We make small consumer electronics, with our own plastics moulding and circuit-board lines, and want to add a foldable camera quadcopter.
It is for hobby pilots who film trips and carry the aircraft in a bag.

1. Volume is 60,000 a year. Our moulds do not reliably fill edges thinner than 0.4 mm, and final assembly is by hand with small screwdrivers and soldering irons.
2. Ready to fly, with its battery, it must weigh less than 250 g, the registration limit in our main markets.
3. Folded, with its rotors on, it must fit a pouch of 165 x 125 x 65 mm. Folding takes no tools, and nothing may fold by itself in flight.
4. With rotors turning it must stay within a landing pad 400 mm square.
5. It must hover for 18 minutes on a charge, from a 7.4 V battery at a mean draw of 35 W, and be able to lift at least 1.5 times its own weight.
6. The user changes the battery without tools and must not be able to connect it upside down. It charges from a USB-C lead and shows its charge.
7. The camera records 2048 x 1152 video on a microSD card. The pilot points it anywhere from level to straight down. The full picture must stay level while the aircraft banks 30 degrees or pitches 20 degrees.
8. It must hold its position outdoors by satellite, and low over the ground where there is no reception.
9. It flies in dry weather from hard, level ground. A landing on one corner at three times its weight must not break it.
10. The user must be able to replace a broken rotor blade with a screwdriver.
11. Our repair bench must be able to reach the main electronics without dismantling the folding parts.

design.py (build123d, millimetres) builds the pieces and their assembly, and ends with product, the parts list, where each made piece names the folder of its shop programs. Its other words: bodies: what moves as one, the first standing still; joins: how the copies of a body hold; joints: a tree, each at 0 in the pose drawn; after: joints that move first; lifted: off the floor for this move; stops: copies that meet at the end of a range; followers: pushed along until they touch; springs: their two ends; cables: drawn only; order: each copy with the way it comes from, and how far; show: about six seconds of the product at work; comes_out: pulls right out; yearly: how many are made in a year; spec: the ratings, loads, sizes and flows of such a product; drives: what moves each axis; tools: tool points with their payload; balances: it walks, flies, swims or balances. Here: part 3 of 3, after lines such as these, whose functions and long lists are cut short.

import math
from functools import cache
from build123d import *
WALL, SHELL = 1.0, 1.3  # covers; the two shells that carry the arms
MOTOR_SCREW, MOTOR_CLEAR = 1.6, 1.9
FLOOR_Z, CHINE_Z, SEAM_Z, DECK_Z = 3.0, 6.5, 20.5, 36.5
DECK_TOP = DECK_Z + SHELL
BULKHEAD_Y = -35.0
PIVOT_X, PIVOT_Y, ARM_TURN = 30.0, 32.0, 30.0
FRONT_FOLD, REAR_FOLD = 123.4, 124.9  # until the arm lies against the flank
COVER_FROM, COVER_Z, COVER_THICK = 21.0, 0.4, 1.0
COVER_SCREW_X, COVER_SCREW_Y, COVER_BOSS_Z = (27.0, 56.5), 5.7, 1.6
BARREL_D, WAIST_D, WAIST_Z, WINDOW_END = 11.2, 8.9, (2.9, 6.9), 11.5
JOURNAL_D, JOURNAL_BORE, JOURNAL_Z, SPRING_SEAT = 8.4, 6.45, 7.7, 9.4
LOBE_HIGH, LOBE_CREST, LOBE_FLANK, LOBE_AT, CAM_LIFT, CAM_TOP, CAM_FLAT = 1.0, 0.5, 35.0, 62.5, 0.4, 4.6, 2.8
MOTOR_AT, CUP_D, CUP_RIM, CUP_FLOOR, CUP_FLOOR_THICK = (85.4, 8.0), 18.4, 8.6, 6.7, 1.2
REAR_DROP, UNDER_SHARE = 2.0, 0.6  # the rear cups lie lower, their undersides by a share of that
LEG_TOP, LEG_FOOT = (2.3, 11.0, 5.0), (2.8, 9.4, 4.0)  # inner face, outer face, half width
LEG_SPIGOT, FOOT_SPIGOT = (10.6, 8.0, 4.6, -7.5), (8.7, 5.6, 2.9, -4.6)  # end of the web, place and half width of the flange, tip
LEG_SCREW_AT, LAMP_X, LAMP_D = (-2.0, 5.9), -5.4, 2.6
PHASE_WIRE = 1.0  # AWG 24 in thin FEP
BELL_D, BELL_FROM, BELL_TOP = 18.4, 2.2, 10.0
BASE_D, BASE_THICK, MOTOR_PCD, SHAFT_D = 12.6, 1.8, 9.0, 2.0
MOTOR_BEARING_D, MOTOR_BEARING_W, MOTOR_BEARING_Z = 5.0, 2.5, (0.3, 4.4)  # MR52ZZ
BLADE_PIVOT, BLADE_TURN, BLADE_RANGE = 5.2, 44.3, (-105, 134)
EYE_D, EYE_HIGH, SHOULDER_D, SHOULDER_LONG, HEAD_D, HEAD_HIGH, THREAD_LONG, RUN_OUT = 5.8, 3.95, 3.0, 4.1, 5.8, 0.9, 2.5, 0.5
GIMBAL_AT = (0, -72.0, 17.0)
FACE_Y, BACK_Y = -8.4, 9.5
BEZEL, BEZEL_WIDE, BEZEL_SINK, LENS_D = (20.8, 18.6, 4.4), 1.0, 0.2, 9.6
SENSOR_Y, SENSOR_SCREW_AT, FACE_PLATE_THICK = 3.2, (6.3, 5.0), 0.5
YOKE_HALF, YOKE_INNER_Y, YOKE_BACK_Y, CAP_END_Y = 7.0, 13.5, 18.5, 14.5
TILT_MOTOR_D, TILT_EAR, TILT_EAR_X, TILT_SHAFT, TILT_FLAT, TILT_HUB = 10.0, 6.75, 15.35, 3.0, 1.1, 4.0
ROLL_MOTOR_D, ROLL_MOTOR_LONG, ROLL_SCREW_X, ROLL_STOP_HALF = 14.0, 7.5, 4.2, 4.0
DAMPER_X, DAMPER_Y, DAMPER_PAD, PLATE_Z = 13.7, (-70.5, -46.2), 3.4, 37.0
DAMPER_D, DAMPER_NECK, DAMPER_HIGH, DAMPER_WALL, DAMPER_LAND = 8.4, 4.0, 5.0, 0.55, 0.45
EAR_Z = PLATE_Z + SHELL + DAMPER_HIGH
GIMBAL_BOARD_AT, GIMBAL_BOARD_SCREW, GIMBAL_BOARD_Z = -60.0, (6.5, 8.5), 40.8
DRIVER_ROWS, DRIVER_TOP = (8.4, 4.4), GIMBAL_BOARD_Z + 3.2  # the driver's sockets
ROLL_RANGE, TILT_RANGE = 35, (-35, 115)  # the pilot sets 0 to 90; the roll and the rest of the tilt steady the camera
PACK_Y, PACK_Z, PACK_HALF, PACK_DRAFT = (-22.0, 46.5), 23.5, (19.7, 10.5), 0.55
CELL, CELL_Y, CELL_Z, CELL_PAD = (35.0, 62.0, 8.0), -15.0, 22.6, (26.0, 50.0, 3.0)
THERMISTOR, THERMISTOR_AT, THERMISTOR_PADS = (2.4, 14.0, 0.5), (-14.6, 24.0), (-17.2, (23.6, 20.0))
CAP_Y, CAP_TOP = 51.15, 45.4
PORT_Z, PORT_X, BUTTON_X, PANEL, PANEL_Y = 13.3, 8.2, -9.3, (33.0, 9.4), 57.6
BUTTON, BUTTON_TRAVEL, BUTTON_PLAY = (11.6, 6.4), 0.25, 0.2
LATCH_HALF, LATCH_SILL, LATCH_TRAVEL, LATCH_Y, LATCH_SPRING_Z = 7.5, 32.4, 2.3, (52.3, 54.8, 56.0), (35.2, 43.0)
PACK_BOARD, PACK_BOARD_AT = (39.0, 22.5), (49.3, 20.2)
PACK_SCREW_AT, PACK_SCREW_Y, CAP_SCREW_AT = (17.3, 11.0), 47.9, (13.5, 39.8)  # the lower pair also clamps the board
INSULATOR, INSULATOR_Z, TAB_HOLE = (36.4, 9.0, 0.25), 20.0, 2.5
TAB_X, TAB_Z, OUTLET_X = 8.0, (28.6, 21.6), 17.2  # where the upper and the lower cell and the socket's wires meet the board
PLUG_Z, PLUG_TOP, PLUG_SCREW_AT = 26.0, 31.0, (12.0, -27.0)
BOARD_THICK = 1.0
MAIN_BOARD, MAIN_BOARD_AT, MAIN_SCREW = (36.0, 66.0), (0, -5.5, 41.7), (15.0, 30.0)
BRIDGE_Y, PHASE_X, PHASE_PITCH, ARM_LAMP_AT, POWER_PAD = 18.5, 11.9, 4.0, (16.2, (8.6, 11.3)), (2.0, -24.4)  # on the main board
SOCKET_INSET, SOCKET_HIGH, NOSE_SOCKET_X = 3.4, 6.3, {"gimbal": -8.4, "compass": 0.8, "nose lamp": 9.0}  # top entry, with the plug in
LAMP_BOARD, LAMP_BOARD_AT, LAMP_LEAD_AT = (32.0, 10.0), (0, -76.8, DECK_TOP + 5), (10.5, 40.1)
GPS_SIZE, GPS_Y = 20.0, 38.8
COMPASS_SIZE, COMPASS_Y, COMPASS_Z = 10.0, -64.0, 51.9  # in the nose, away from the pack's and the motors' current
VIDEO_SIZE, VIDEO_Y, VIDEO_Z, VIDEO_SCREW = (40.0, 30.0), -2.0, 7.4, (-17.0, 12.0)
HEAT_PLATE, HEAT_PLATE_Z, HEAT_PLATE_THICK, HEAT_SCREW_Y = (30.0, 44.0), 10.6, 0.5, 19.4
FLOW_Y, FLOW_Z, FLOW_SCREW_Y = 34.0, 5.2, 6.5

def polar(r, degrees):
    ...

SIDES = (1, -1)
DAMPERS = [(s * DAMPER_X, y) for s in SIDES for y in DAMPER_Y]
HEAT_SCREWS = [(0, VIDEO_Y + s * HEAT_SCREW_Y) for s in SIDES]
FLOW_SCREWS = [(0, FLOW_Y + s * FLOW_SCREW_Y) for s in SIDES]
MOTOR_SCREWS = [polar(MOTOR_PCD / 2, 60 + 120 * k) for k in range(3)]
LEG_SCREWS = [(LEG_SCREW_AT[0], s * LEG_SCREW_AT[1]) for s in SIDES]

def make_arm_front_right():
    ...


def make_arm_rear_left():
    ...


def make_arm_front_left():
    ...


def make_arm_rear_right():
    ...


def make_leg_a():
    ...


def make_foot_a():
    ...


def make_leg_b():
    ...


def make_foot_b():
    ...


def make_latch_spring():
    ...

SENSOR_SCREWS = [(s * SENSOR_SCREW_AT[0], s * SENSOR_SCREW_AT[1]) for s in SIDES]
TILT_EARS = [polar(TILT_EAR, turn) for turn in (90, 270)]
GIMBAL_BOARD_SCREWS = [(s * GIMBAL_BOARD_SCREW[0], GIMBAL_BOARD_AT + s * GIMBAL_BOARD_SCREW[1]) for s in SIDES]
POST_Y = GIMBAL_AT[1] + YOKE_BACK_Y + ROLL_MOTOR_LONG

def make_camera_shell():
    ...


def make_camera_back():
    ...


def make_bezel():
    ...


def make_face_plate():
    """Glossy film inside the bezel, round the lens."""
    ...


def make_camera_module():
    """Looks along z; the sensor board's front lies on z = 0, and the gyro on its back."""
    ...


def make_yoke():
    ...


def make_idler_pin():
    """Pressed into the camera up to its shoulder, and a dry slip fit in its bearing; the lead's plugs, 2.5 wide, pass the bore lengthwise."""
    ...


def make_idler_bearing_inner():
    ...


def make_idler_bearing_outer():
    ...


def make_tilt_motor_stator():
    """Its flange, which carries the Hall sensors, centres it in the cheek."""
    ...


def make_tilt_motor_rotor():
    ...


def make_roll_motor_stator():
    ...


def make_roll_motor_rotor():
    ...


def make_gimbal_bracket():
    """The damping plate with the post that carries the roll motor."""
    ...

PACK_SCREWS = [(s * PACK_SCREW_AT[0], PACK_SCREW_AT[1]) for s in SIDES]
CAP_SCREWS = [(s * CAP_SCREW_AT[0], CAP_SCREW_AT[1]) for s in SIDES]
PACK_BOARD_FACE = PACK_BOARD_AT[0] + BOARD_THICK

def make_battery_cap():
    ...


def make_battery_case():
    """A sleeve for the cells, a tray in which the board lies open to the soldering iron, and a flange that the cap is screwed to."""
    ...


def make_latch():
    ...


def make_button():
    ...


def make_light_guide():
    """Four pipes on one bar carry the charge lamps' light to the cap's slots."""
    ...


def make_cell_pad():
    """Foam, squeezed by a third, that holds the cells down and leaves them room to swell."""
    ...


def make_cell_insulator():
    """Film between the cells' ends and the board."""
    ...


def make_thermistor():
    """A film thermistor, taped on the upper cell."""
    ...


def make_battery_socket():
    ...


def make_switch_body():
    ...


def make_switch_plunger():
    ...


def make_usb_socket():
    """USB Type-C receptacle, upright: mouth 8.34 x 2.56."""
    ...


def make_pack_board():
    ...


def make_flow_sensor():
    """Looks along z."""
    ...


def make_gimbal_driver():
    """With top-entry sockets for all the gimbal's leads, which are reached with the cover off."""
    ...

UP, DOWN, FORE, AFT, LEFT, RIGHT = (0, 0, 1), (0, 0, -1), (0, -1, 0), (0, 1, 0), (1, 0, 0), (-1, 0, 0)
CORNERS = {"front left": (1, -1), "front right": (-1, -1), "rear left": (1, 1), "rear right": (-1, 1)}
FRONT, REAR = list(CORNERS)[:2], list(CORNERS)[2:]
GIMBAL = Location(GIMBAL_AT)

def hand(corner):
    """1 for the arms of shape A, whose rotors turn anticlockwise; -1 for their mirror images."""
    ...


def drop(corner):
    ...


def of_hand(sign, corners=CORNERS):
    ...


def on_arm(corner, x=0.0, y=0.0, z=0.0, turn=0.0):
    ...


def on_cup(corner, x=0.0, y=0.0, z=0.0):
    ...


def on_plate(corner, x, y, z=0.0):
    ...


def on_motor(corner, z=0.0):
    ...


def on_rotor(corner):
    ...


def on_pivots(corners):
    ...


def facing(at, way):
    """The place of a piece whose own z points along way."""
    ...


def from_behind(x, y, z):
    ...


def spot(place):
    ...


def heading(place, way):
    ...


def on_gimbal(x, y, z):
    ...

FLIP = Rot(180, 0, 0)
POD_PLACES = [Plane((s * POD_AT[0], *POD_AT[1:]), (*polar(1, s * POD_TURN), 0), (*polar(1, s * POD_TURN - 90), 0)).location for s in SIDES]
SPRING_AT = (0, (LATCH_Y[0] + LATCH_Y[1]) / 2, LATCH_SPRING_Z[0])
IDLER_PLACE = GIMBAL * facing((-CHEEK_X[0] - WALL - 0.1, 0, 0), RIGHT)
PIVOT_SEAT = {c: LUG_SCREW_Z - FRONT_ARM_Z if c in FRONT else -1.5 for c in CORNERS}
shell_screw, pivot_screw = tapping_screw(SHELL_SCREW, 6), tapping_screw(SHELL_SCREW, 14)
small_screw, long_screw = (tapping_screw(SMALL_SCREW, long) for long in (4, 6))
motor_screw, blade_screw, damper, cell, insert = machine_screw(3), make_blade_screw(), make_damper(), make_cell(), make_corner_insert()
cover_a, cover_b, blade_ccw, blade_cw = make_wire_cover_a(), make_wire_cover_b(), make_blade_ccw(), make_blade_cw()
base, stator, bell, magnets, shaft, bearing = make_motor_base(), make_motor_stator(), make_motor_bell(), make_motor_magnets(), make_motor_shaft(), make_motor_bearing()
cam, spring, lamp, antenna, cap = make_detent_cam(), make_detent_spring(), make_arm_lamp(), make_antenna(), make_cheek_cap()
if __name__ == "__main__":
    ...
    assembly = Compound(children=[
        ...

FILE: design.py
        *[Location((*at, HEAT_PLATE_Z + HEAT_PLATE_THICK)) * small_screw for at in HEAT_SCREWS],  # Heat plate screw
        Location((0, FLOW_Y, FLOW_Z + 0.8)) * FLIP * make_flow_sensor(),  # Optical flow sensor-1
        *[Location((*at, FLOW_Z + 0.8)) * small_screw for at in FLOW_SCREWS],  # Flow sensor screw
        on_arm("front left") * make_arm_front_left(),  # Arm front left-1
        on_arm("front right") * make_arm_front_right(),  # Arm front right-1
        on_arm("rear left") * make_arm_rear_left(),  # Arm rear left-1
        on_arm("rear right") * make_arm_rear_right(),  # Arm rear right-1
        *[on_arm(c) * cover_a for c in of_hand(1)],  # Wire cover A
        *[on_arm(c) * cover_b for c in of_hand(-1)],  # Wire cover B
        *[on_arm(c, x, COVER_SCREW_Y, COVER_BOSS_Z - COVER_THICK) * FLIP * long_screw for c in CORNERS for x in COVER_SCREW_X],  # Arm screw
        *[on_arm(c) * cam for c in CORNERS],  # Detent cam
        *[on_arm(c, z=CAM_TOP) * spring for c in CORNERS],  # Detent spring
        *[on_arm(c, z=PIVOT_SEAT[c]) * FLIP * pivot_screw for c in CORNERS],  # Pivot screw
        on_arm("front left") * make_leg_b(),  # Landing leg left-1
        on_arm("front right") * make_leg_a(),  # Landing leg right-1
        on_arm("rear left") * make_foot_a(),  # Landing foot left-1
        on_arm("rear right") * make_foot_b(),  # Landing foot right-1
        *[on_plate(c, *at, -COVER_THICK) * FLIP * small_screw for c in CORNERS for at in LEG_SCREWS],  # Leg screw
        *[on_plate(c, LAMP_X, 0) * lamp for c in CORNERS],  # Arm lamp
        *[on_cup(c, LEG_FOOT[0] + WALL + 0.02, 0, LEG_SPIGOT[3] - 0.7) * antenna for c in FRONT],  # Antenna
        *[on_motor(c) * base for c in CORNERS],  # Motor base
        *[on_motor(c) * stator for c in CORNERS],  # Motor stator
        *[on_motor(c, z) * bearing for c in CORNERS for z in MOTOR_BEARING_Z],  # Motor bearing
        *[on_rotor(c) * bell for c in CORNERS],  # Motor bell
        *[on_rotor(c) * magnets for c in CORNERS],  # Motor magnets
        *[on_rotor(c) * shaft for c in CORNERS],  # Motor shaft
        *[on_cup(c, *at, CUP_FLOOR - CUP_FLOOR_THICK) * FLIP * motor_screw for c in CORNERS for at in MOTOR_SCREWS],  # Motor screw with nylon patch
        *[place * blade_ccw for place in on_pivots(of_hand(1))],  # Propeller blade CCW
        *[place * blade_cw for place in on_pivots(of_hand(-1))],  # Propeller blade CW
        *[place * blade_screw for place in on_pivots(CORNERS)],  # Pivot shoulder screw with thread lock
        Location() * make_gimbal_bracket(),  # Gimbal bracket-1
        *[Location((*at, EAR_Z - DAMPER_HIGH / 2)) * damper for at in DAMPERS],  # Damper
        Location((0, GIMBAL_BOARD_AT, GIMBAL_BOARD_Z)) * make_gimbal_driver(),  # Gimbal driver-1
        *[Location((*at, GIMBAL_BOARD_Z + 0.8)) * small_screw for at in GIMBAL_BOARD_SCREWS],  # Gimbal driver screw
        GIMBAL * make_roll_motor_stator(),  # Roll motor stator-1
        GIMBAL * make_roll_motor_rotor(),  # Roll motor rotor-1
        *[facing((s * ROLL_SCREW_X, POST_Y + 1.2, GIMBAL_AT[2]), AFT) * motor_screw for s in SIDES],  # Roll motor screw with nylon patch
        GIMBAL * make_yoke(),  # Yoke-1
        *[GIMBAL * facing((s * ROLL_SCREW_X, YOKE_BACK_Y - 1.2, 0), FORE) * motor_screw for s in SIDES],  # Yoke screw with nylon patch
        *[GIMBAL * Rot(0, turn, 0) * cap for turn in (0, 180)],  # Cheek cap
        GIMBAL * make_tilt_motor_stator(),  # Tilt motor stator-1
        GIMBAL * make_tilt_motor_rotor(),  # Tilt motor rotor-1
        *[GIMBAL * facing((TILT_EAR_X + 0.6, *at), LEFT) * small_screw for at in TILT_EARS],  # Tilt motor screw
        IDLER_PLACE * make_idler_bearing_outer(),  # Idler bearing outer ring-1
        IDLER_PLACE * make_idler_bearing_inner(),  # Idler bearing inner ring-1
        GIMBAL * facing((0, 0, 0), RIGHT) * make_idler_pin(),  # Idler pin-1
        GIMBAL * make_camera_shell(),  # Camera shell-1
        GIMBAL * make_camera_back(),  # Camera back-1
        GIMBAL * Location((0, SENSOR_Y, 0), (90, 0, 0)) * make_camera_module(),  # Camera module-1
        GIMBAL * make_bezel(),  # Bezel-1
        GIMBAL * Location((0, FACE_Y + BEZEL_SINK, 0), (90, 0, 0)) * make_face_plate(),  # Face plate-1
        *[GIMBAL * facing((x, SENSOR_Y + 1.8, z), AFT) * long_screw for x, z in SENSOR_SCREWS],  # Camera screw
        Location() * make_battery_case(),  # Battery case-1
        Location() * make_battery_cap(),  # Battery cap-1
        *[Location((0, CELL_Y, CELL_Z + s * CELL[2] / 2)) * cell for s in SIDES],  # Cell
        Location((0, CELL_Y + CELL[1] / 2, CELL_Z + CELL[2])) * make_cell_pad(),  # Cell pad-1
        Location((*THERMISTOR_AT, CELL_Z + CELL[2])) * make_thermistor(),  # Cell thermistor-1
        from_behind(0, CELL_Y + CELL[1], INSULATOR_Z) * make_cell_insulator(),  # Cell insulator-1
        Location() * make_battery_socket(),  # Battery socket-1
        from_behind(0, *PACK_BOARD_AT) * make_pack_board(),  # Pack board-1
        *[facing((x, PACK_SCREW_Y, z), FORE) * long_screw for x, z in PACK_SCREWS],  # Pack screw
        *[facing((x, CAP_Y, z), FORE) * small_screw for x, z in CAP_SCREWS],  # Cap screw
        from_behind(PORT_X, PACK_BOARD_FACE, PORT_Z) * make_usb_socket(),  # USB-C socket-1
        from_behind(BUTTON_X, PACK_BOARD_FACE, PORT_Z) * make_switch_body(),  # Power switch-1
        from_behind(BUTTON_X, PACK_BOARD_FACE, PORT_Z) * make_switch_plunger(),  # Power switch plunger-1
        Location() * make_button(),  # Button-1
        Location() * make_light_guide(),  # Light guide-1
        Location() * make_latch(),  # Latch-1
        Location(SPRING_AT) * make_latch_spring(),  # Latch spring-1
    ])

# ---------------------------------------------------------------- The product
GREY, BLACK = "#4a4a4c plastic", "#151515 plastic"
MOTOR = "brushless outrunner motor 1503, 2300 rpm/V, 7.4 V, 4 A peak, sensorless"
ROLL_MOTOR = "brushless gimbal motor 1104, hollow shaft, 7.4 V 0.3 A, with Hall encoder"
TILT_MOTOR = "flat brushless gimbal motor 0802, 7.4 V 0.3 A, with Hall encoder"
SWITCH = "tactile switch 4.2 x 3.2 x 2.5, 12 V 50 mA"
IDLER = "ball bearing MR85ZZ, 5 x 8 x 2.5"
SHOULDER_SCREW = "Pivot shoulder screw with thread lock"  # the liquid goes on at assembly
PATCH = " with nylon patch"  # machine screws that clamp through plastic; liquid thread lock would crack PC-ABS


def made(name, material, finish=GREY, **more):
    return {name: {"folder": name.lower().replace(" ", "_"), "material": material, "finish": finish, **more}}


def bought(name, what, finish, grams, **more):
    return {name: {"bought": what, "finish": finish, "grams": grams, **more}}


def tapped(d, pitch, start, end):
    return {"male": False, "d": d, "pitch": pitch, "from": list(start), "to": list(end)}


def copies(name, count, first=1):
    return [f"{name}-{k}" for k in range(first, first + count)]


def own(corner, name, each=1):
    """The copies of a piece that all four arms have."""
    return copies(name, each, list(CORNERS).index(corner) * each + 1)


def handed(corner, a, b, each=1):
    """The copies of a piece that comes in two hands."""
    return copies(a if hand(corner) > 0 else b, each, of_hand(hand(corner)).index(corner) * each + 1)


def arm_of(corner):
    return f"Arm {corner}-1"


def fold(corner):
    return FRONT_FOLD if corner in FRONT else REAR_FOLD


def leg_of(corner):
    return f"Landing {'leg' if corner in FRONT else 'foot'} {corner.split()[1]}-1"


def blades_of(corner):
    return handed(corner, "Propeller blade CCW", "Propeller blade CW", 2)


def antenna_of(corner):
    return own(corner, "Antenna") if corner in FRONT else []


def stator_of(corner):
    return own(corner, "Motor base") + own(corner, "Motor stator") + own(corner, "Motor bearing", 2)


def rotor_of(corner):
    return own(corner, "Motor bell") + own(corner, "Motor magnets") + own(corner, "Motor shaft")


def put(what, way=None, travel=15, **more):
    return {"put": [what] if isinstance(what, str) else what, **({"from": list(way), "travel": travel} if way else {}), **more}


def arm_steps(c):
    leg = [put(leg_of(c)), put(own(c, "Arm lamp"), UP, 5), *(put(a, UP, 35) for a in antenna_of(c))]
    return [{"group": f"{c} leg", "steps": leg},
            {"group": f"{c} arm", "steps": [
                put(arm_of(c)), put(stator_of(c) + rotor_of(c), UP), put(own(c, "Motor screw" + PATCH, 3), DOWN),
                put(handed(c, "Wire cover A", "Wire cover B"), DOWN, 5), put(own(c, "Arm screw", 2), DOWN), put(f"@{c} leg", DOWN), put(own(c, "Leg screw", 2), DOWN, 45)]}]


def parked(c):
    """The turn of a rotor that sets its two pivots across the arm; at the rear they stand askew, so that the blades clear the flank."""
    return ARM_TURN + BLADE_TURN - (90 if c in FRONT else 120)


def blades_folded(c):
    first, second = (90, -90) if c in FRONT else (111, -70)
    return {f"{c} propeller": parked(c), f"{c} blade pivot 1": first, f"{c} blade pivot 2": second}


def arm_joints(c):
    motor, spin, behind = spot(on_motor(c)), [0, 0, hand(c)], c.replace("front", "rear")
    first = {**blades_folded(c), **({**blades_folded(behind), f"{behind} fold": REAR_FOLD} if c in FRONT else {})}
    return [{"name": f"{c} fold", "type": "hinge", "on": "frame", "moves": f"{c} arm", "at": spot(on_arm(c)), "axis": [0, 0, -hand(c)], "range": [0, fold(c)],
             "after": first, "holds_by": [*own(c, "Detent cam"), arm_of(c)]},
            {"name": f"{c} detent", "type": "slide", "on": "frame", "moves": f"{c} cam", "at": spot(on_arm(c, z=CAM_TOP)), "axis": list(UP), "range": [0, LOBE_HIGH - CAM_LIFT + 0.1]},
            {"name": f"{c} propeller", "type": "hinge", "on": f"{c} arm", "moves": f"{c} rotor", "at": motor, "axis": spin},
            *({"name": f"{c} blade pivot {k + 1}", "type": "hinge", "on": f"{c} rotor", "moves": f"{c} blade {k + 1}", "at": spot(place), "axis": spin, "range": list(BLADE_RANGE), "holds_by": "load"}
              for k, place in enumerate(on_pivots([c])))]


def lead(d, finish, *points):
    """A cable through (body, point) in order; it runs at each point midway between the directions of the stretches before and after it."""
    places = [Vector(*p) for _, p in points]
    ways = [(places[min(k + 1, len(places) - 1)] - p).normalized() + (p - places[max(k - 1, 0)]).normalized() if 0 < k < len(places) - 1
            else places[1] - p if k == 0 else p - places[-2] for k, p in enumerate(places)]
    return {"d": d, "finish": finish, "through": [[body, [round(v, 2) for v in p], [round(v, 3) for v in way.normalized()]] for (body, _), p, way in zip(points, places, ways)]}


def on_body(body, *points):
    return [(body, p) for p in points]


def down_to(end, d, *points):
    """The points, and a bend of three and a half diameters from the last of them down into the hole or plug at end."""
    way, r = Vector(points[-1][0] - end[0], points[-1][1] - end[1]).normalized(), 3.5 * d
    return [*points, *(tuple(Vector(end) + way * (r - run) + Vector(0, 0, rise)) for run, rise in (polar(r, turn) for turn in (80, 50, 20))), end]


def arm_run(c, z, r):
    """A wire of an arm at height z: from the neck along the channel, out of the window, round the waist at radius r and into the body."""
    (sx, sy), out = CORNERS[c], r - WAIST_D / 2 - PHASE_WIRE / 2
    inside = [(70, 3 - out, z - drop(c) / 2), (60, 2.6 - out, z), (40, 2.4 - out, z), (16, 2.4 - out, z), (10, 0.9 - out, z), (6.2 + out / 2, -2 - out / 2, z), *((*polar(r, turn), z) for turn in (-62, -95, -126))]
    (x, y), z = polar(r, 56), z + on_arm(c).position.Z
    return on_body(f"{c} arm", *(spot(on_arm(c, *p)) for p in inside)) + on_body("frame", (sx * (PIVOT_X - x), sy * (PIVOT_Y - y), z))


def arm_cables(c):
    """Three phases and the lamp's twin lead lie one above the other in the waist, and are soldered to the main board; a front arm's coax lies outside them."""
    (sx, sy), r, top, cables = CORNERS[c], (WAIST_D + PHASE_WIRE) / 2 + 0.05, MAIN_BOARD_AT[2] + BOARD_THICK, []

    def arm_lead(d, start, z, r, end):
        return lead(d, "black rubber", *on_body(f"{c} arm", *(spot(on_cup(c, *p)) for p in start)), *arm_run(c, z, r), *on_body("frame", *((sx * x, y, z) for x, y, z in end)))

    for k in range(4):
        high = WAIST_Z[0] + PHASE_WIRE * (k + 0.5)
        z = on_arm(c).position.Z + high
        if k < 3:
            start = [(*polar(reach, 185 + 9 * k), CUP_FLOOR + up) for reach, up in ((6.5, 1.2), (6.9, -0.7), (8.6, -2.5))]
            x, y = PHASE_X, MAIN_BOARD_AT[1] + sy * (BRIDGE_Y + PHASE_PITCH * (1 - k))
        else:
            start = [(LAMP_X - 1, 0, COVER_Z + 0.8 + drop(c) * (1 - UNDER_SHARE)), (-9, -1.5, 3.8)]
            x, y = ARM_LAMP_AT[0], MAIN_BOARD_AT[1] + sy * ARM_LAMP_AT[1][1]
        if c in REAR:  # up behind the wire wall, where the slack of a folded arm lies
            up = 31.8 - 1.5 * k
            way = [(24.2, 29.8, z + 0.4), (22.2, 30.6 - 0.5 * k, z + 3.6), (22.1, up, 23), (21.95, up, DECK_Z), (21.2, up - 1.6, 41), (19.6, up - 6, 45)]
        else:
            way = [(23.8, -29.8, z + 0.1), (20.9, -30.2 + 0.4 * k, z + 1.7), (18.6, -29.3 + 1.3 * k, 44.5 + 0.5 * k)]
        d = PHASE_WIRE if k < 3 else 0.75
        cables.append(arm_lead(d, start, high, r, down_to((x, y, top), d, *way)))
    if c in FRONT:  # down ahead of the pack's nose, and back under it
        start = [(LEG_FOOT[0] + 1.7, 1, LEG_SPIGOT[3] - 2), (4.8, 1.4, -3), (4.2, 1.4, 1.2), (0, 0, 3), (-7, -2.6, 3.2)]
        end = [(23.6, -28.8, 39.7), (21.4, -29.4, 37.2), (20.9, -29, 30), (20.9, -27.5, 16), (20.5, -23, 10), (19.9, -19, 8.9), (19, VIDEO_Y - 14.2, VIDEO_Z + 1.1)]
        cables.append(arm_lead(0.65, start, WAIST_Z[0] + PHASE_WIRE, r + 0.66, end))
    return cables


def board_cables():
    """To the main board's holes and top-entry sockets; the sockets' leads are flat, of two or four wires side by side."""
    d, top, pad_y = 0.8, MAIN_BOARD_AT[2] + BOARD_THICK + SOCKET_HIGH - 1, MAIN_BOARD_AT[1] + POWER_PAD[1]
    front, rear = (MAIN_BOARD_AT[1] + s * (MAIN_BOARD[1] / 2 - SOCKET_INSET) for s in (-1, 1))

    def flat(socket, *points):
        return lead(d, "black rubber", *on_body("frame", *down_to((*socket, top), d, *points)))

    def to_side(s, *points):
        """Forward under the pack, up ahead of its nose, and back along the deck."""
        x, y = MAIN_BOARD[0] / 2 - SOCKET_INSET, MAIN_BOARD_AT[1]
        run = [(18.8, -29.5, 21), (18.8, -30.4, 33.5), (19.3, -28.6, 38.2), (20.2, -24.5, 39.2), (20.4, y - 1, 39.2), (20.3, y + 5.6, 41.5), (18.6, y + 7.6, 45.6), (x + 1.2, y + 6, 49.4)]
        return flat((s * x, y), *points, *((s * x, y, z) for x, y, z in run))

    driver = down_to((-2.5, GIMBAL_BOARD_AT + DRIVER_ROWS[1], DRIVER_TOP), d, (-5, -49, 49))
    return [*(lead(1.6, f"{colour} rubber", *on_body("frame", (s * 3, pad_y + 2, PLUG_TOP), (s * 2.6, pad_y + 0.8, DECK_Z), (s * POWER_PAD[0], pad_y, MAIN_BOARD_AT[2] + 0.5)))
              for s, colour in ((1, "red"), (-1, "black"))),
            flat((0, rear), (GPS_SIZE / 2 - 0.6, 34, DECK_TOP + 2.6), (12, 31, 43), (10.5, rear + 3.6, 47.5), (6, rear + 0.8, 50.4)),
            flat((NOSE_SOCKET_X["gimbal"], front), *reversed(driver), (-7, -42, 50.6)),
            flat((NOSE_SOCKET_X["compass"], front), (0, COMPASS_Y + COMPASS_SIZE / 2 - 1, COMPASS_Z - 1.2), (0.5, -48, 51)),
            flat((NOSE_SOCKET_X["nose lamp"], front), (LAMP_LEAD_AT[0], LAMP_BOARD_AT[1], LAMP_LEAD_AT[1]), (LAMP_LEAD_AT[0], -75.2, 42), (10.5, -74.2, 45.4), (12, -70, 47.5), (13.5, -58, 48), (11.5, -46, 49.6)),
            to_side(-1, (-17.5, VIDEO_Y - 9.5, VIDEO_Z + 2.6), (-18.6, -15, 10.6), (-19.4, -20, 11.2), (-19.2, -26, 13.6)),
            to_side(1, (-3, FLOW_Y, FLOW_Z + 2.8), (4, 31, 9), (11, 24, 9), (14.1, 14, 9.3), (14.2, 0, 9.3), (14.2, -16, 9.3), (14.5, -22.5, 9.6), (16.4, -27, 13))]


def gimbal_cables():
    """All that the gimbal carries ends on its driver, so it comes out with two plugs pulled. Three leads share the roll motor's shaft."""
    d = 0.9

    def to_driver(s, z, x):
        """Through the cheek's window, along the yoke, through the shaft, and up the post."""
        across = [on_gimbal(s * a, y, z) for a, y in ((14.8, 8.9), (12.6, 11.5), (9.6, 13.7), (6, 14.5), (3.4, 15), (1.2, 16.7), (0.8, YOKE_BACK_Y + 1), (0.8, YOKE_BACK_Y + 3))]
        up = [(s * 0.8, POST_Y, GIMBAL_AT[2] + z), (s * 0.8 + z, POST_Y + 3.2, GIMBAL_AT[2] + z + 2), (x, POST_Y + 3.8, 26), (x, POST_Y + 3.2, PLATE_Z), (x, POST_Y + 2.7, 42.5), (x, POST_Y + 0.9, 46)]
        return on_body("yoke", *across) + on_body("frame", *down_to((1.5 * x - 1.5, GIMBAL_BOARD_AT + DRIVER_ROWS[0], DRIVER_TOP), d, *up))

    camera = on_body("camera", *(on_gimbal(*p) for p in ((-5.6, SENSOR_Y, 0), (-6.6, 1.0, 0), (-8.8, 0, 0), (-13.6, 0, 0))))
    roll = down_to((6.6, GIMBAL_BOARD_AT, DRIVER_TOP), d, (5, POST_Y - 1.1, GIMBAL_AT[2] + 4.8), (6.2, POST_Y - 1.1, 26), (6.8, POST_Y - 1.6, 31), (8.6, -51.5, 34.8), (11.4, -55.5, 36.4), (13.4, -58, 41), (12.6, -59.2, 45.4))
    link = down_to((2.5, GIMBAL_BOARD_AT + DRIVER_ROWS[1], DRIVER_TOP), d, (4, VIDEO_Y - 14.5, VIDEO_Z + 1.2), (3.6, -24, 9.3), (1.5, -30.5, 14), (0, -32, 25), (0, BULKHEAD_Y, 30.3), (1.5, -39.5, 32.5),
                   (2.2, POST_Y + 4, PLATE_Z), (2.4, POST_Y + 3.2, 44), (2.8, POST_Y - 1.4, 47.6))
    return [lead(d, "black rubber", *camera, *on_body("yoke", *(on_gimbal(*p) for p in ((-15.9, 0.9, 0), (-16.85, 3.2, 0), (-16.4, 6.1, 0)))), *to_driver(-1, 0, -1.6)),
            *(lead(d, f"{colour} rubber", *on_body("yoke", on_gimbal(16.4, TILT_MOTOR_D / 2 - 0.2, z)), *to_driver(1, z, x)) for colour, z, x in (("grey", -0.5, -0.3), ("white", 0.5, 1.0))),
            *(lead(d, f"{colour} rubber", *on_body("frame", *((s * x, y, z) for x, y, z in roll))) for s, colour in ((-1, "grey"), (1, "white"))),
            lead(d, "black rubber", *on_body("frame", *link))]


def pack_cables():
    """Each cell's two tabs and the thermistor to the board; the switched output runs to the socket as a close pair, which leaves the compass alone."""
    cell_end, board, over = CELL_Y + CELL[1], PACK_BOARD_AT[0], CELL_Z + CELL[2] + 0.85
    tabs = [lead(1.2, f"{colour} rubber", *on_body("battery", (x, cell_end, z), (x, board, z))) for s, z in zip(SIDES, TAB_Z) for x, colour in ((s * TAB_X, "red"), (-s * TAB_X, "black"))]
    plus = [(OUTLET_X, board, TAB_Z[0]), (17.1, board - 1.2, over - 1), (16.8, cell_end - 1.6, over + 0.1), (16.6, cell_end - 6, over), (16.6, 20, over), (16.5, CELL_Y + 7, over), (16.4, CELL_Y + 2, over), (15.4, CELL_Y - 2.2, over - 0.7), (11.6, CELL_Y - 4, 28), (8, CELL_Y - 3.8, PLUG_Z)]
    minus = [(-OUTLET_X, board, TAB_Z[0]), (-16.4, board - 1.1, over - 1), (-13.5, cell_end, over + 0.3), (-8, cell_end - 1.2, over), (8, cell_end - 1.6, over), (13.4, cell_end - 3.6, over), (15, cell_end - 9, over),
             (15, 20, over), (14.8, CELL_Y + 6, over), (12.8, CELL_Y + 0.6, over), (7.5, CELL_Y - 1.8, over), (0, CELL_Y - 3, over - 0.2), (-3.8, CELL_Y - 3.5, PLUG_Z + 3.5)]
    (x, y), (pad_x, pads) = THERMISTOR_AT, THERMISTOR_PADS
    sense = [lead(0.4, "white rubber", *on_body("battery", (x + s * 0.3, y + THERMISTOR[1] / 2, over - 0.6), (x - 1.6, y + 12, over - 0.3), (-17.9, 41 - s, 29.6), (-18, 45.5, 26.6 + s * 0.3), (-17.8, 47.9, 24.9 + s * 0.3), (pad_x, board - 0.6, z + 0.7), (pad_x, board + 0.2, z)))
             for s, z in zip(SIDES, pads)]
    return [*tabs, lead(1.6, "red rubber", *on_body("battery", *plus)), lead(1.6, "black rubber", *on_body("battery", *minus)), *sense]


ROLL_BACK = YOKE_BACK_Y + ROLL_MOTOR_LONG
product = {
    "name": "Folding camera quadcopter drone",
    "yearly": 60000,
    "pieces": {
        **made("Belly shell", "ABS"), **made("Main body", "PC-ABS"), **made("Top cover", "ABS"),
        **made("Hinge cover left", "ABS"), **made("Hinge cover right", "ABS"),
        **made("Light bar", "PC", "white plastic"), **made("Corner insert", "PC", "#3a3a3c plastic"),
        **made("Wire cover A", "PA6-GF30"), **made("Wire cover B", "PA6-GF30"),
        **{k: v for c in CORNERS for k, v in {**made(f"Arm {c}", "PA6-GF30"), **made(leg_of(c)[:-2], "ABS")}.items()},
        **made("Detent cam", "acetal (POM)", "white plastic"), **made("Detent spring", "spring steel", "steel"),
        **made("Propeller blade CCW", "PA6-GF30", "#58585a plastic"), **made("Propeller blade CW", "PA6-GF30", "#58585a plastic"),
        SHOULDER_SCREW: {"folder": "shoulder_screw", "material": "cold-heading steel C10C", "finish": "nickel",
                         "threads": [{"male": True, "d": 2, "pitch": 0.4, "from": [0, 0, -0.4], "to": [0, 0, -THREAD_LONG]}]},
        **made("Gimbal bracket", "PC-ABS", BLACK), **made("Damper", "silicone", "black rubber"), **made("Yoke", "PC-ABS"), **made("Cheek cap", "PC-ABS"),
        **made("Idler pin", "brass C360", "brass"), **made("Camera shell", "ABS", BLACK), **made("Camera back", "ABS", BLACK), **made("Bezel", "ABS", "silver paint"),
        **made("Battery case", "PC-ABS V0"), **made("Battery cap", "PC-ABS V0"), **made("Latch", "PC-ABS V0"), **made("Button", "PC-ABS V0"),
        **made("Face plate", "PC", "#0c0c0c plastic"), **made("Cell pad", "foam", "black foam"), **made("Cell insulator", "PC", "#2f6f4f plastic"),
        **made("Light guide", "PC", "white plastic"), **made("Latch spring", "spring steel", "steel"), **made("Heat plate", "aluminium 5052-H32", "aluminium"),
        **made("Main board", "FR4", "#1c1c1c plastic"), **made("Pack board", "FR4", "#1d6b3a plastic"), **made("Lamp board", "FR4", "white plastic"),
        **bought("Motor base", MOTOR, "aluminium", 0.8, threads=[tapped(MOTOR_SCREW, 0.35, (*at, 0), (*at, BASE_THICK)) for at in MOTOR_SCREWS]),
        **bought("Motor stator", MOTOR, "copper", 3.4), **bought("Motor bearing", MOTOR, "steel", 0.2), **bought("Motor magnets", MOTOR, "nickel", 1.0), **bought("Motor shaft", MOTOR, "steel", 0.3),
        **bought("Motor bell", MOTOR, "aluminium", 2.2, threads=[tapped(2, 0.4, (s * BLADE_PIVOT, 0, BELL_TOP - RUN_OUT), (s * BLADE_PIVOT, 0, BELL_TOP - THREAD_LONG - 0.1)) for s in SIDES]),
        **bought("Roll motor stator", ROLL_MOTOR, "black paint", 2.4, threads=[tapped(MOTOR_SCREW, 0.35, (s * ROLL_SCREW_X, ROLL_BACK, 0), (s * ROLL_SCREW_X, ROLL_BACK - 2.6, 0)) for s in SIDES]),
        **bought("Roll motor rotor", ROLL_MOTOR, "black paint", 1.6, threads=[tapped(MOTOR_SCREW, 0.35, (s * ROLL_SCREW_X, YOKE_BACK_Y, 0), (s * ROLL_SCREW_X, YOKE_BACK_Y + 2.1, 0)) for s in SIDES]),
        **bought("Tilt motor stator", TILT_MOTOR, "steel", 1.3), **bought("Tilt motor rotor", TILT_MOTOR, "black paint", 0.7),
        **bought("Idler bearing outer ring", IDLER, "steel", 0.27), **bought("Idler bearing inner ring", IDLER, "steel", 0.13),
        **bought("Camera module", "camera module 2048 x 1152 with lens and six-axis gyro, 3.3 V 0.4 W", "#2b3040 plastic", 2.5),
        **bought("Gimbal driver", "gimbal controller PCB with two three-phase drivers, gyro and Hall inputs and video pass-through, 7.4 V 0.6 A", "green paint", 1.8),
        **bought("GPS module", "GPS module with 18 mm patch antenna and shield, 3.3 V 40 mA", "#c9b79a plastic", 7),
        **bought("Compass module", "three-axis compass module 10 x 10, I2C, 3.3 V 1 mA", "green paint", 0.25),
        **bought("Video module", "Wi-Fi video and 2.4 GHz radio module with microSD slot, 7.4 V 1.5 W", "steel", 5),
        **bought("Thermal pad", "thermal pad 22 x 17 x 0.5", "blue rubber", 0.4, material="silicone"),
        **bought("Optical flow sensor", "optical flow and laser range sensor module with lens, range to 4 m, 3.3 V 40 mA", BLACK, 1),
        **bought("Arm lamp", "LED lamp module with lens, 3 V 10 mA", "clear", 0.05), **bought("Antenna", "strip antenna 2.4 and 5 GHz, 26 x 2.6", "copper", 0.15),
        **bought("Cell", "lithium polymer pouch cell 803562, 3.7 V 1.5 Ah", "aluminium", 28), **bought("Cell thermistor", "film NTC thermistor 100k, B 4100, 14 x 2.4 x 0.5", "#b8862b plastic", 0.03),
        **bought("Battery plug", "battery blade plug, 4 blades, 20 A", BLACK, 1.5), **bought("Battery socket", "battery blade socket, 4 ways, 20 A", BLACK, 1),
        **bought("USB-C socket", "USB Type-C receptacle, upright, 5 V 3 A", "blackened steel", 0.5),
        **bought("Power switch", SWITCH, "steel", 0.08), **bought("Power switch plunger", SWITCH, BLACK, 0.01),
        **{f"{name} screw{PATCH}": {"bought": "ISO7045 M1.6x3"} for name in ("Motor", "Roll motor", "Yoke")},
        **{f"{name} screw": {"bought": size} for size, names in {
            "TAPPING 1.7x6": ("Nose", "Tail", "Plug"), "TAPPING 1.7x14": ("Pivot",), "TAPPING 1.4x6": ("Arm", "Camera", "Pack"),
            "TAPPING 1.4x4": ("Main board", "Video", "Heat plate", "Flow sensor", "Leg", "Gimbal driver", "Tilt motor", "Cap")}.items() for name in names},
    },
    "bodies": {
        "frame": ["Belly shell-1", "Main body-1", "Top cover-1"],
        **{f"{c} arm": [arm_of(c), *handed(c, "Wire cover A", "Wire cover B"), *own(c, "Arm screw", 2), leg_of(c), *own(c, "Leg screw", 2),
                        *own(c, "Arm lamp"), *antenna_of(c), *stator_of(c), *own(c, "Motor screw" + PATCH, 3)] for c in CORNERS},
        **{f"{c} cam": own(c, "Detent cam") for c in CORNERS},
        **{f"{c} rotor": rotor_of(c) + own(c, SHOULDER_SCREW, 2) for c in CORNERS},
        **{f"{c} blade {k + 1}": [blade] for c in CORNERS for k, blade in enumerate(blades_of(c))},
        "yoke": ["Yoke-1", "Roll motor rotor-1", *copies("Yoke screw" + PATCH, 2), *copies("Cheek cap", 2), "Tilt motor stator-1", *copies("Tilt motor screw", 2), "Idler bearing outer ring-1"],
        "camera": ["Camera shell-1", "Camera back-1", "Camera module-1", "Bezel-1", "Face plate-1", *copies("Camera screw", 2), "Tilt motor rotor-1", "Idler pin-1", "Idler bearing inner ring-1"],
        "battery": ["Battery case-1", "Battery cap-1", *copies("Cell", 2), "Cell pad-1", "Cell thermistor-1", "Cell insulator-1", "Battery socket-1", "Pack board-1", *copies("Pack screw", 2), *copies("Cap screw", 2),
                    "USB-C socket-1", "Power switch-1", "Light guide-1", "Latch spring-1"],
        "latch": ["Latch-1"],
        "button": ["Button-1", "Power switch plunger-1"],
    },
    "joins": [
        ["Light bar-1", "Main body-1", "glue"], *([c, "Main body-1", "glue"] for c in copies("Corner insert", 2)), ["GPS module-1", "Main body-1", "glue"], ["Compass module-1", "Top cover-1", "glue"],
        ["Lamp board-1", "Main body-1", "glue"], ["Thermal pad-1", "Video module-1", "glue"],
        *([*handed(c, "Wire cover A", "Wire cover B"), arm_of(c), "glue"] for c in CORNERS), *([part, leg_of(c), "glue"] for c in CORNERS for part in own(c, "Arm lamp") + antenna_of(c)),
        *([c, "Yoke-1", "glue"] for c in copies("Cheek cap", 2)), ["Idler bearing outer ring-1", "Yoke-1", "glue"],
        ["Idler pin-1", "Camera shell-1", "press"], ["Tilt motor rotor-1", "Camera shell-1", "press"], ["Bezel-1", "Camera shell-1", "glue"], ["Face plate-1", "Camera shell-1", "glue"],
        ["Battery socket-1", "Battery case-1", "glue"], ["Cell-1", "Cell-2", "glue"], ["Cell pad-1", "Cell-1", "glue"], ["Cell thermistor-1", "Cell-1", "glue"], ["Cell-2", "Battery case-1", "glue"],
        ["Cell insulator-1", "Cell-2", "glue"], ["Light guide-1", "Battery cap-1", "glue"], ["USB-C socket-1", "Pack board-1", "solder"], ["Power switch-1", "Pack board-1", "solder"],
    ],
    "joints": [
        *(joint for c in CORNERS for joint in arm_joints(c)),
        {"name": "camera roll", "type": "hinge", "on": "frame", "moves": "yoke", "at": list(GIMBAL_AT), "axis": list(AFT), "range": [-ROLL_RANGE, ROLL_RANGE], "lifted": True},  # on the floor a cheek touches first
        {"name": "camera tilt", "type": "hinge", "on": "yoke", "moves": "camera", "at": list(GIMBAL_AT), "axis": list(LEFT), "range": list(TILT_RANGE)},
        {"name": "battery", "type": "slide", "on": "frame", "moves": "battery", "at": [0, CAP_Y, PACK_Z], "axis": list(AFT), "range": [0, 76], "comes_out": True, "after": {"latch": LATCH_TRAVEL}},
        {"name": "latch", "type": "slide", "on": "battery", "moves": "latch", "at": list(SPRING_AT), "axis": list(DOWN), "range": [0, LATCH_TRAVEL]},
        {"name": "button", "type": "slide", "on": "battery", "moves": "button", "at": [BUTTON_X, PANEL_Y, PORT_Z], "axis": list(FORE), "range": [-BUTTON_PLAY, BUTTON_TRAVEL]},
    ],
    "stops": [
        *({"joint": f"{c} fold", "at": 0, "between": [arm_of(c), "Main body-1" if c in FRONT else "Belly shell-1"]} for c in CORNERS),
        *({"joint": f"{c} fold", "at": fold(c), "between": [arm_of(c), "Main body-1" if c in FRONT else "Belly shell-1"]} for c in CORNERS),
        *({"joint": "camera roll", "at": s * ROLL_RANGE, "between": ["Yoke-1", "Gimbal bracket-1"]} for s in SIDES),
        {"joint": "battery", "at": 0, "between": ["Battery socket-1", "Battery plug-1"]},
        {"joint": "latch", "at": 0, "between": ["Latch-1", "Battery cap-1"]}, {"joint": "latch", "at": LATCH_TRAVEL, "between": ["Latch-1", "Battery cap-1"]},
        {"joint": "button", "at": -BUTTON_PLAY, "between": ["Button-1", "Battery cap-1"]}, {"joint": "button", "at": BUTTON_TRAVEL, "between": ["Power switch plunger-1", "Power switch-1"]},
    ],
    "followers": [{"joint": f"{c} detent", "between": [*own(c, "Detent cam"), arm_of(c)], "toward": -1} for c in CORNERS],
    "springs": [
        *({"copy": own(c, "Detent spring")[0], "from": [f"{c} cam", spot(on_arm(c, z=CAM_TOP))], "to": ["frame", spot(on_arm(c, z=SPRING_SEAT))]} for c in CORNERS),
        {"copy": "Latch spring-1", "from": ["battery", list(SPRING_AT)], "to": ["latch", [*SPRING_AT[:2], LATCH_SPRING_Z[1]]]},
    ],
    # Any one rotor reaches its peak; the main board holds each to 9,600 rpm, about what the pack's 10 A allows all four together.
    "drives": [
        *({"joint": f"{c} propeller", "by": own(c, "Motor stator") + own(c, "Motor bell"), "rated": 0.011, "peak": 0.016, "speed": 57600} for c in CORNERS),
        {"joint": "camera roll", "by": ["Roll motor stator-1", "Roll motor rotor-1"], "rated": 0.003, "peak": 0.005, "speed": 120},
        {"joint": "camera tilt", "by": ["Tilt motor stator-1", "Tilt motor rotor-1"], "rated": 0.002, "peak": 0.003, "speed": 120},
    ],
    "tools": [{"on": "Camera module-1", "at": on_gimbal(0, FACE_Y, 0), "payload_kg": 0}],
    "balances": True,
    # Rails: pack 7.4 V (two cells; 4.6 A in hover), through a 15 A fuse, the cell guard and the MOSFETs that the button switches, the blade plug and two 1.6 mm wires to the main board.
    #   There a 2 mOhm shunt measures it, and the flight controller takes throttle off above 10 A, which lifts 450 g. 3.3 V, 0.5 A from the main board's converter; 5 V, 1.5 A from USB-C to the pack's charger.
    #   The thermistor on the cells goes to the charger and to the pack's controller, which won't switch a hot or frozen pack on.
    # Each rotor motor (1.8 A in hover, 4 A at peak): its own controller and MOSFET bridge on the main board, and three AWG 24 wires, soldered. Each arm's lamp: a twin lead, 3.3 V, 10 mA.
    # Roll and tilt motors: each a grey three-core lead for its phases and a white four-core lead for its Hall sensors, to the gimbal driver (7.4 V, 0.6 A, and a serial line from the main board).
    # Camera and its gyro: one micro-coax bundle through the idler pin and the roll motor's shaft to the gimbal driver, which closes both loops on the gyro and passes the video on to the video module.
    # Video module: 7.4 V, 0.2 A and a serial line; a coax to each leg's antenna. GPS, flow sensor: 3.3 V and a serial line each. Compass: 3.3 V and I2C. Nose lamp: 7.4 V, 30 mA.
    # There is no stop button: the handset stops the motors, and the pack's button cuts all power.
    "cables": [cable for c in CORNERS for cable in arm_cables(c)] + board_cables() + gimbal_cables() + pack_cables(),
    "order": [
        *(step for c in CORNERS for step in arm_steps(c)),
        {"group": "body", "steps": [
            put("Main body-1"), *(put(f"Corner insert-{k + 1}", heading(place, UP), 5) for k, place in enumerate(POD_PLACES)),
            put("Light bar-1", path=[[0, 3, 0], [0, 0, 15]]), put("Lamp board-1", UP), put("Battery plug-1", DOWN, 20), put(copies("Plug screw", 2), DOWN, 20),
            put("Main board-1", UP), put(copies("Main board screw", 4), UP), put("GPS module-1", UP)]},
        {"group": "camera", "steps": [
            put("Camera shell-1"), put("Camera module-1", AFT), put("Camera back-1", AFT), put(copies("Camera screw", 2), AFT), put("Bezel-1", FORE, 5), put("Face plate-1", FORE, 5)]},
        {"group": "gimbal", "steps": [
            put("Gimbal bracket-1"), put("Gimbal driver-1", UP), put(copies("Gimbal driver screw", 2), UP), put(copies("Damper", 4), UP, 8),
            put(["Roll motor stator-1", "Roll motor rotor-1"], FORE, 35), put(copies("Roll motor screw" + PATCH, 2), AFT), put("Yoke-1", FORE, 30), put(copies("Yoke screw" + PATCH, 2), FORE, 30),
            put(["Idler bearing outer ring-1", "Idler bearing inner ring-1"], RIGHT), put("@camera", FORE, 25), put("Idler pin-1", RIGHT),
            put(["Tilt motor stator-1", "Tilt motor rotor-1"], LEFT), put(copies("Tilt motor screw", 2), LEFT), put("Cheek cap-1", LEFT, 5), put("Cheek cap-2", RIGHT, 5)]},
        {"group": "pack board", "steps": [put("Pack board-1"), put("USB-C socket-1", AFT, 5), put(["Power switch-1", "Power switch plunger-1"], AFT, 5)]},
        {"group": "latch", "steps": [put("Latch-1"), put("Latch spring-1", FORE)]},
        {"group": "battery cap", "steps": [put("Battery cap-1"), put("Light guide-1", FORE), put("Button-1", FORE), put("@latch", FORE)]},
        {"group": "cells", "steps": [put("Cell-2"), put("Cell-1", UP), put("Cell pad-1", UP), put("Cell thermistor-1", UP), put("Cell insulator-1", AFT, 5)]},
        # tabs and wires are soldered from the open back, before the cap goes on
        {"group": "battery", "steps": [
            put("Battery case-1"), put("Battery socket-1", AFT, 80), put("@cells", AFT, 70), put("@pack board", AFT), put("@battery cap", AFT), put(copies("Pack screw", 2), FORE), put(copies("Cap screw", 2), FORE)]},
        {"group": "cover", "steps": [put("Top cover-1"), put("Compass module-1", DOWN)]},
        {"group": "aircraft", "steps": [
            put("Belly shell-1"), put("Optical flow sensor-1", UP, 25), put(copies("Flow sensor screw", 2), UP, 25), put("Video module-1", UP, 35), put(copies("Video screw", 2), UP, 35),
            # each hinge's post, lobes, cam and journal take a silicone grease with PTFE
            *(step for c in CORNERS for step in (put(f"@{c} arm", UP, 20), put(own(c, "Detent cam"), UP), put(own(c, "Detent spring"), UP))),
            # the coaxes, the video link and the modules' leads are plugged in the open belly
            put("Thermal pad-1", UP, 30), put("Heat plate-1", UP, 30), put(copies("Heat plate screw", 2), UP, 30),
            put("@body", UP, 40), put(["Hinge cover left-1", "Hinge cover right-1"], DOWN), put(copies("Pivot screw", 4), DOWN, 20), put("@gimbal", DOWN, 45),
            # with the cover off, the arms' wires are soldered and staked to the board with silicone, and all other leads are plugged from above
            put("@cover", UP, 20), put(copies("Nose screw", 2), DOWN), put(copies("Tail screw", 2), DOWN, 45),
            put([blade for c in CORNERS for blade in blades_of(c)], UP), put(copies(SHOULDER_SCREW, 8), UP)]},
        put("@battery"), put("@aircraft", FORE, 85, aside={"Latch-1": [0, 0, -LATCH_TRAVEL]}),
    ],
    "show": [
        {"move": {**{f"{c} propeller": 720 for c in CORNERS}, "camera tilt": 90}, "light": True, "seconds": 1.5, "steady": True},
        {"move": {**{f"{c} propeller": 1440 for c in CORNERS}, "camera tilt": 20, "camera roll": 20}, "seconds": 1.2, "steady": True},
        {"move": {**{f"{c} propeller": 2160 + parked(c) for c in CORNERS}, "camera tilt": 0, "camera roll": 0}, "seconds": 1.2, "steady": True},
        {"move": {joint: value for c in CORNERS for joint, value in blades_folded(c).items() if "blade" in joint}, "seconds": 0.7},
        {"move": {f"{c} fold": REAR_FOLD for c in REAR}, "seconds": 0.9},
        {"move": {f"{c} fold": FRONT_FOLD for c in FRONT}, "seconds": 0.9},
    ],
    "spec": {"size": [303, 273, 56], "grams": 248, "volts": 7.4, "watts": 35, "run_hours": 0.3},
}
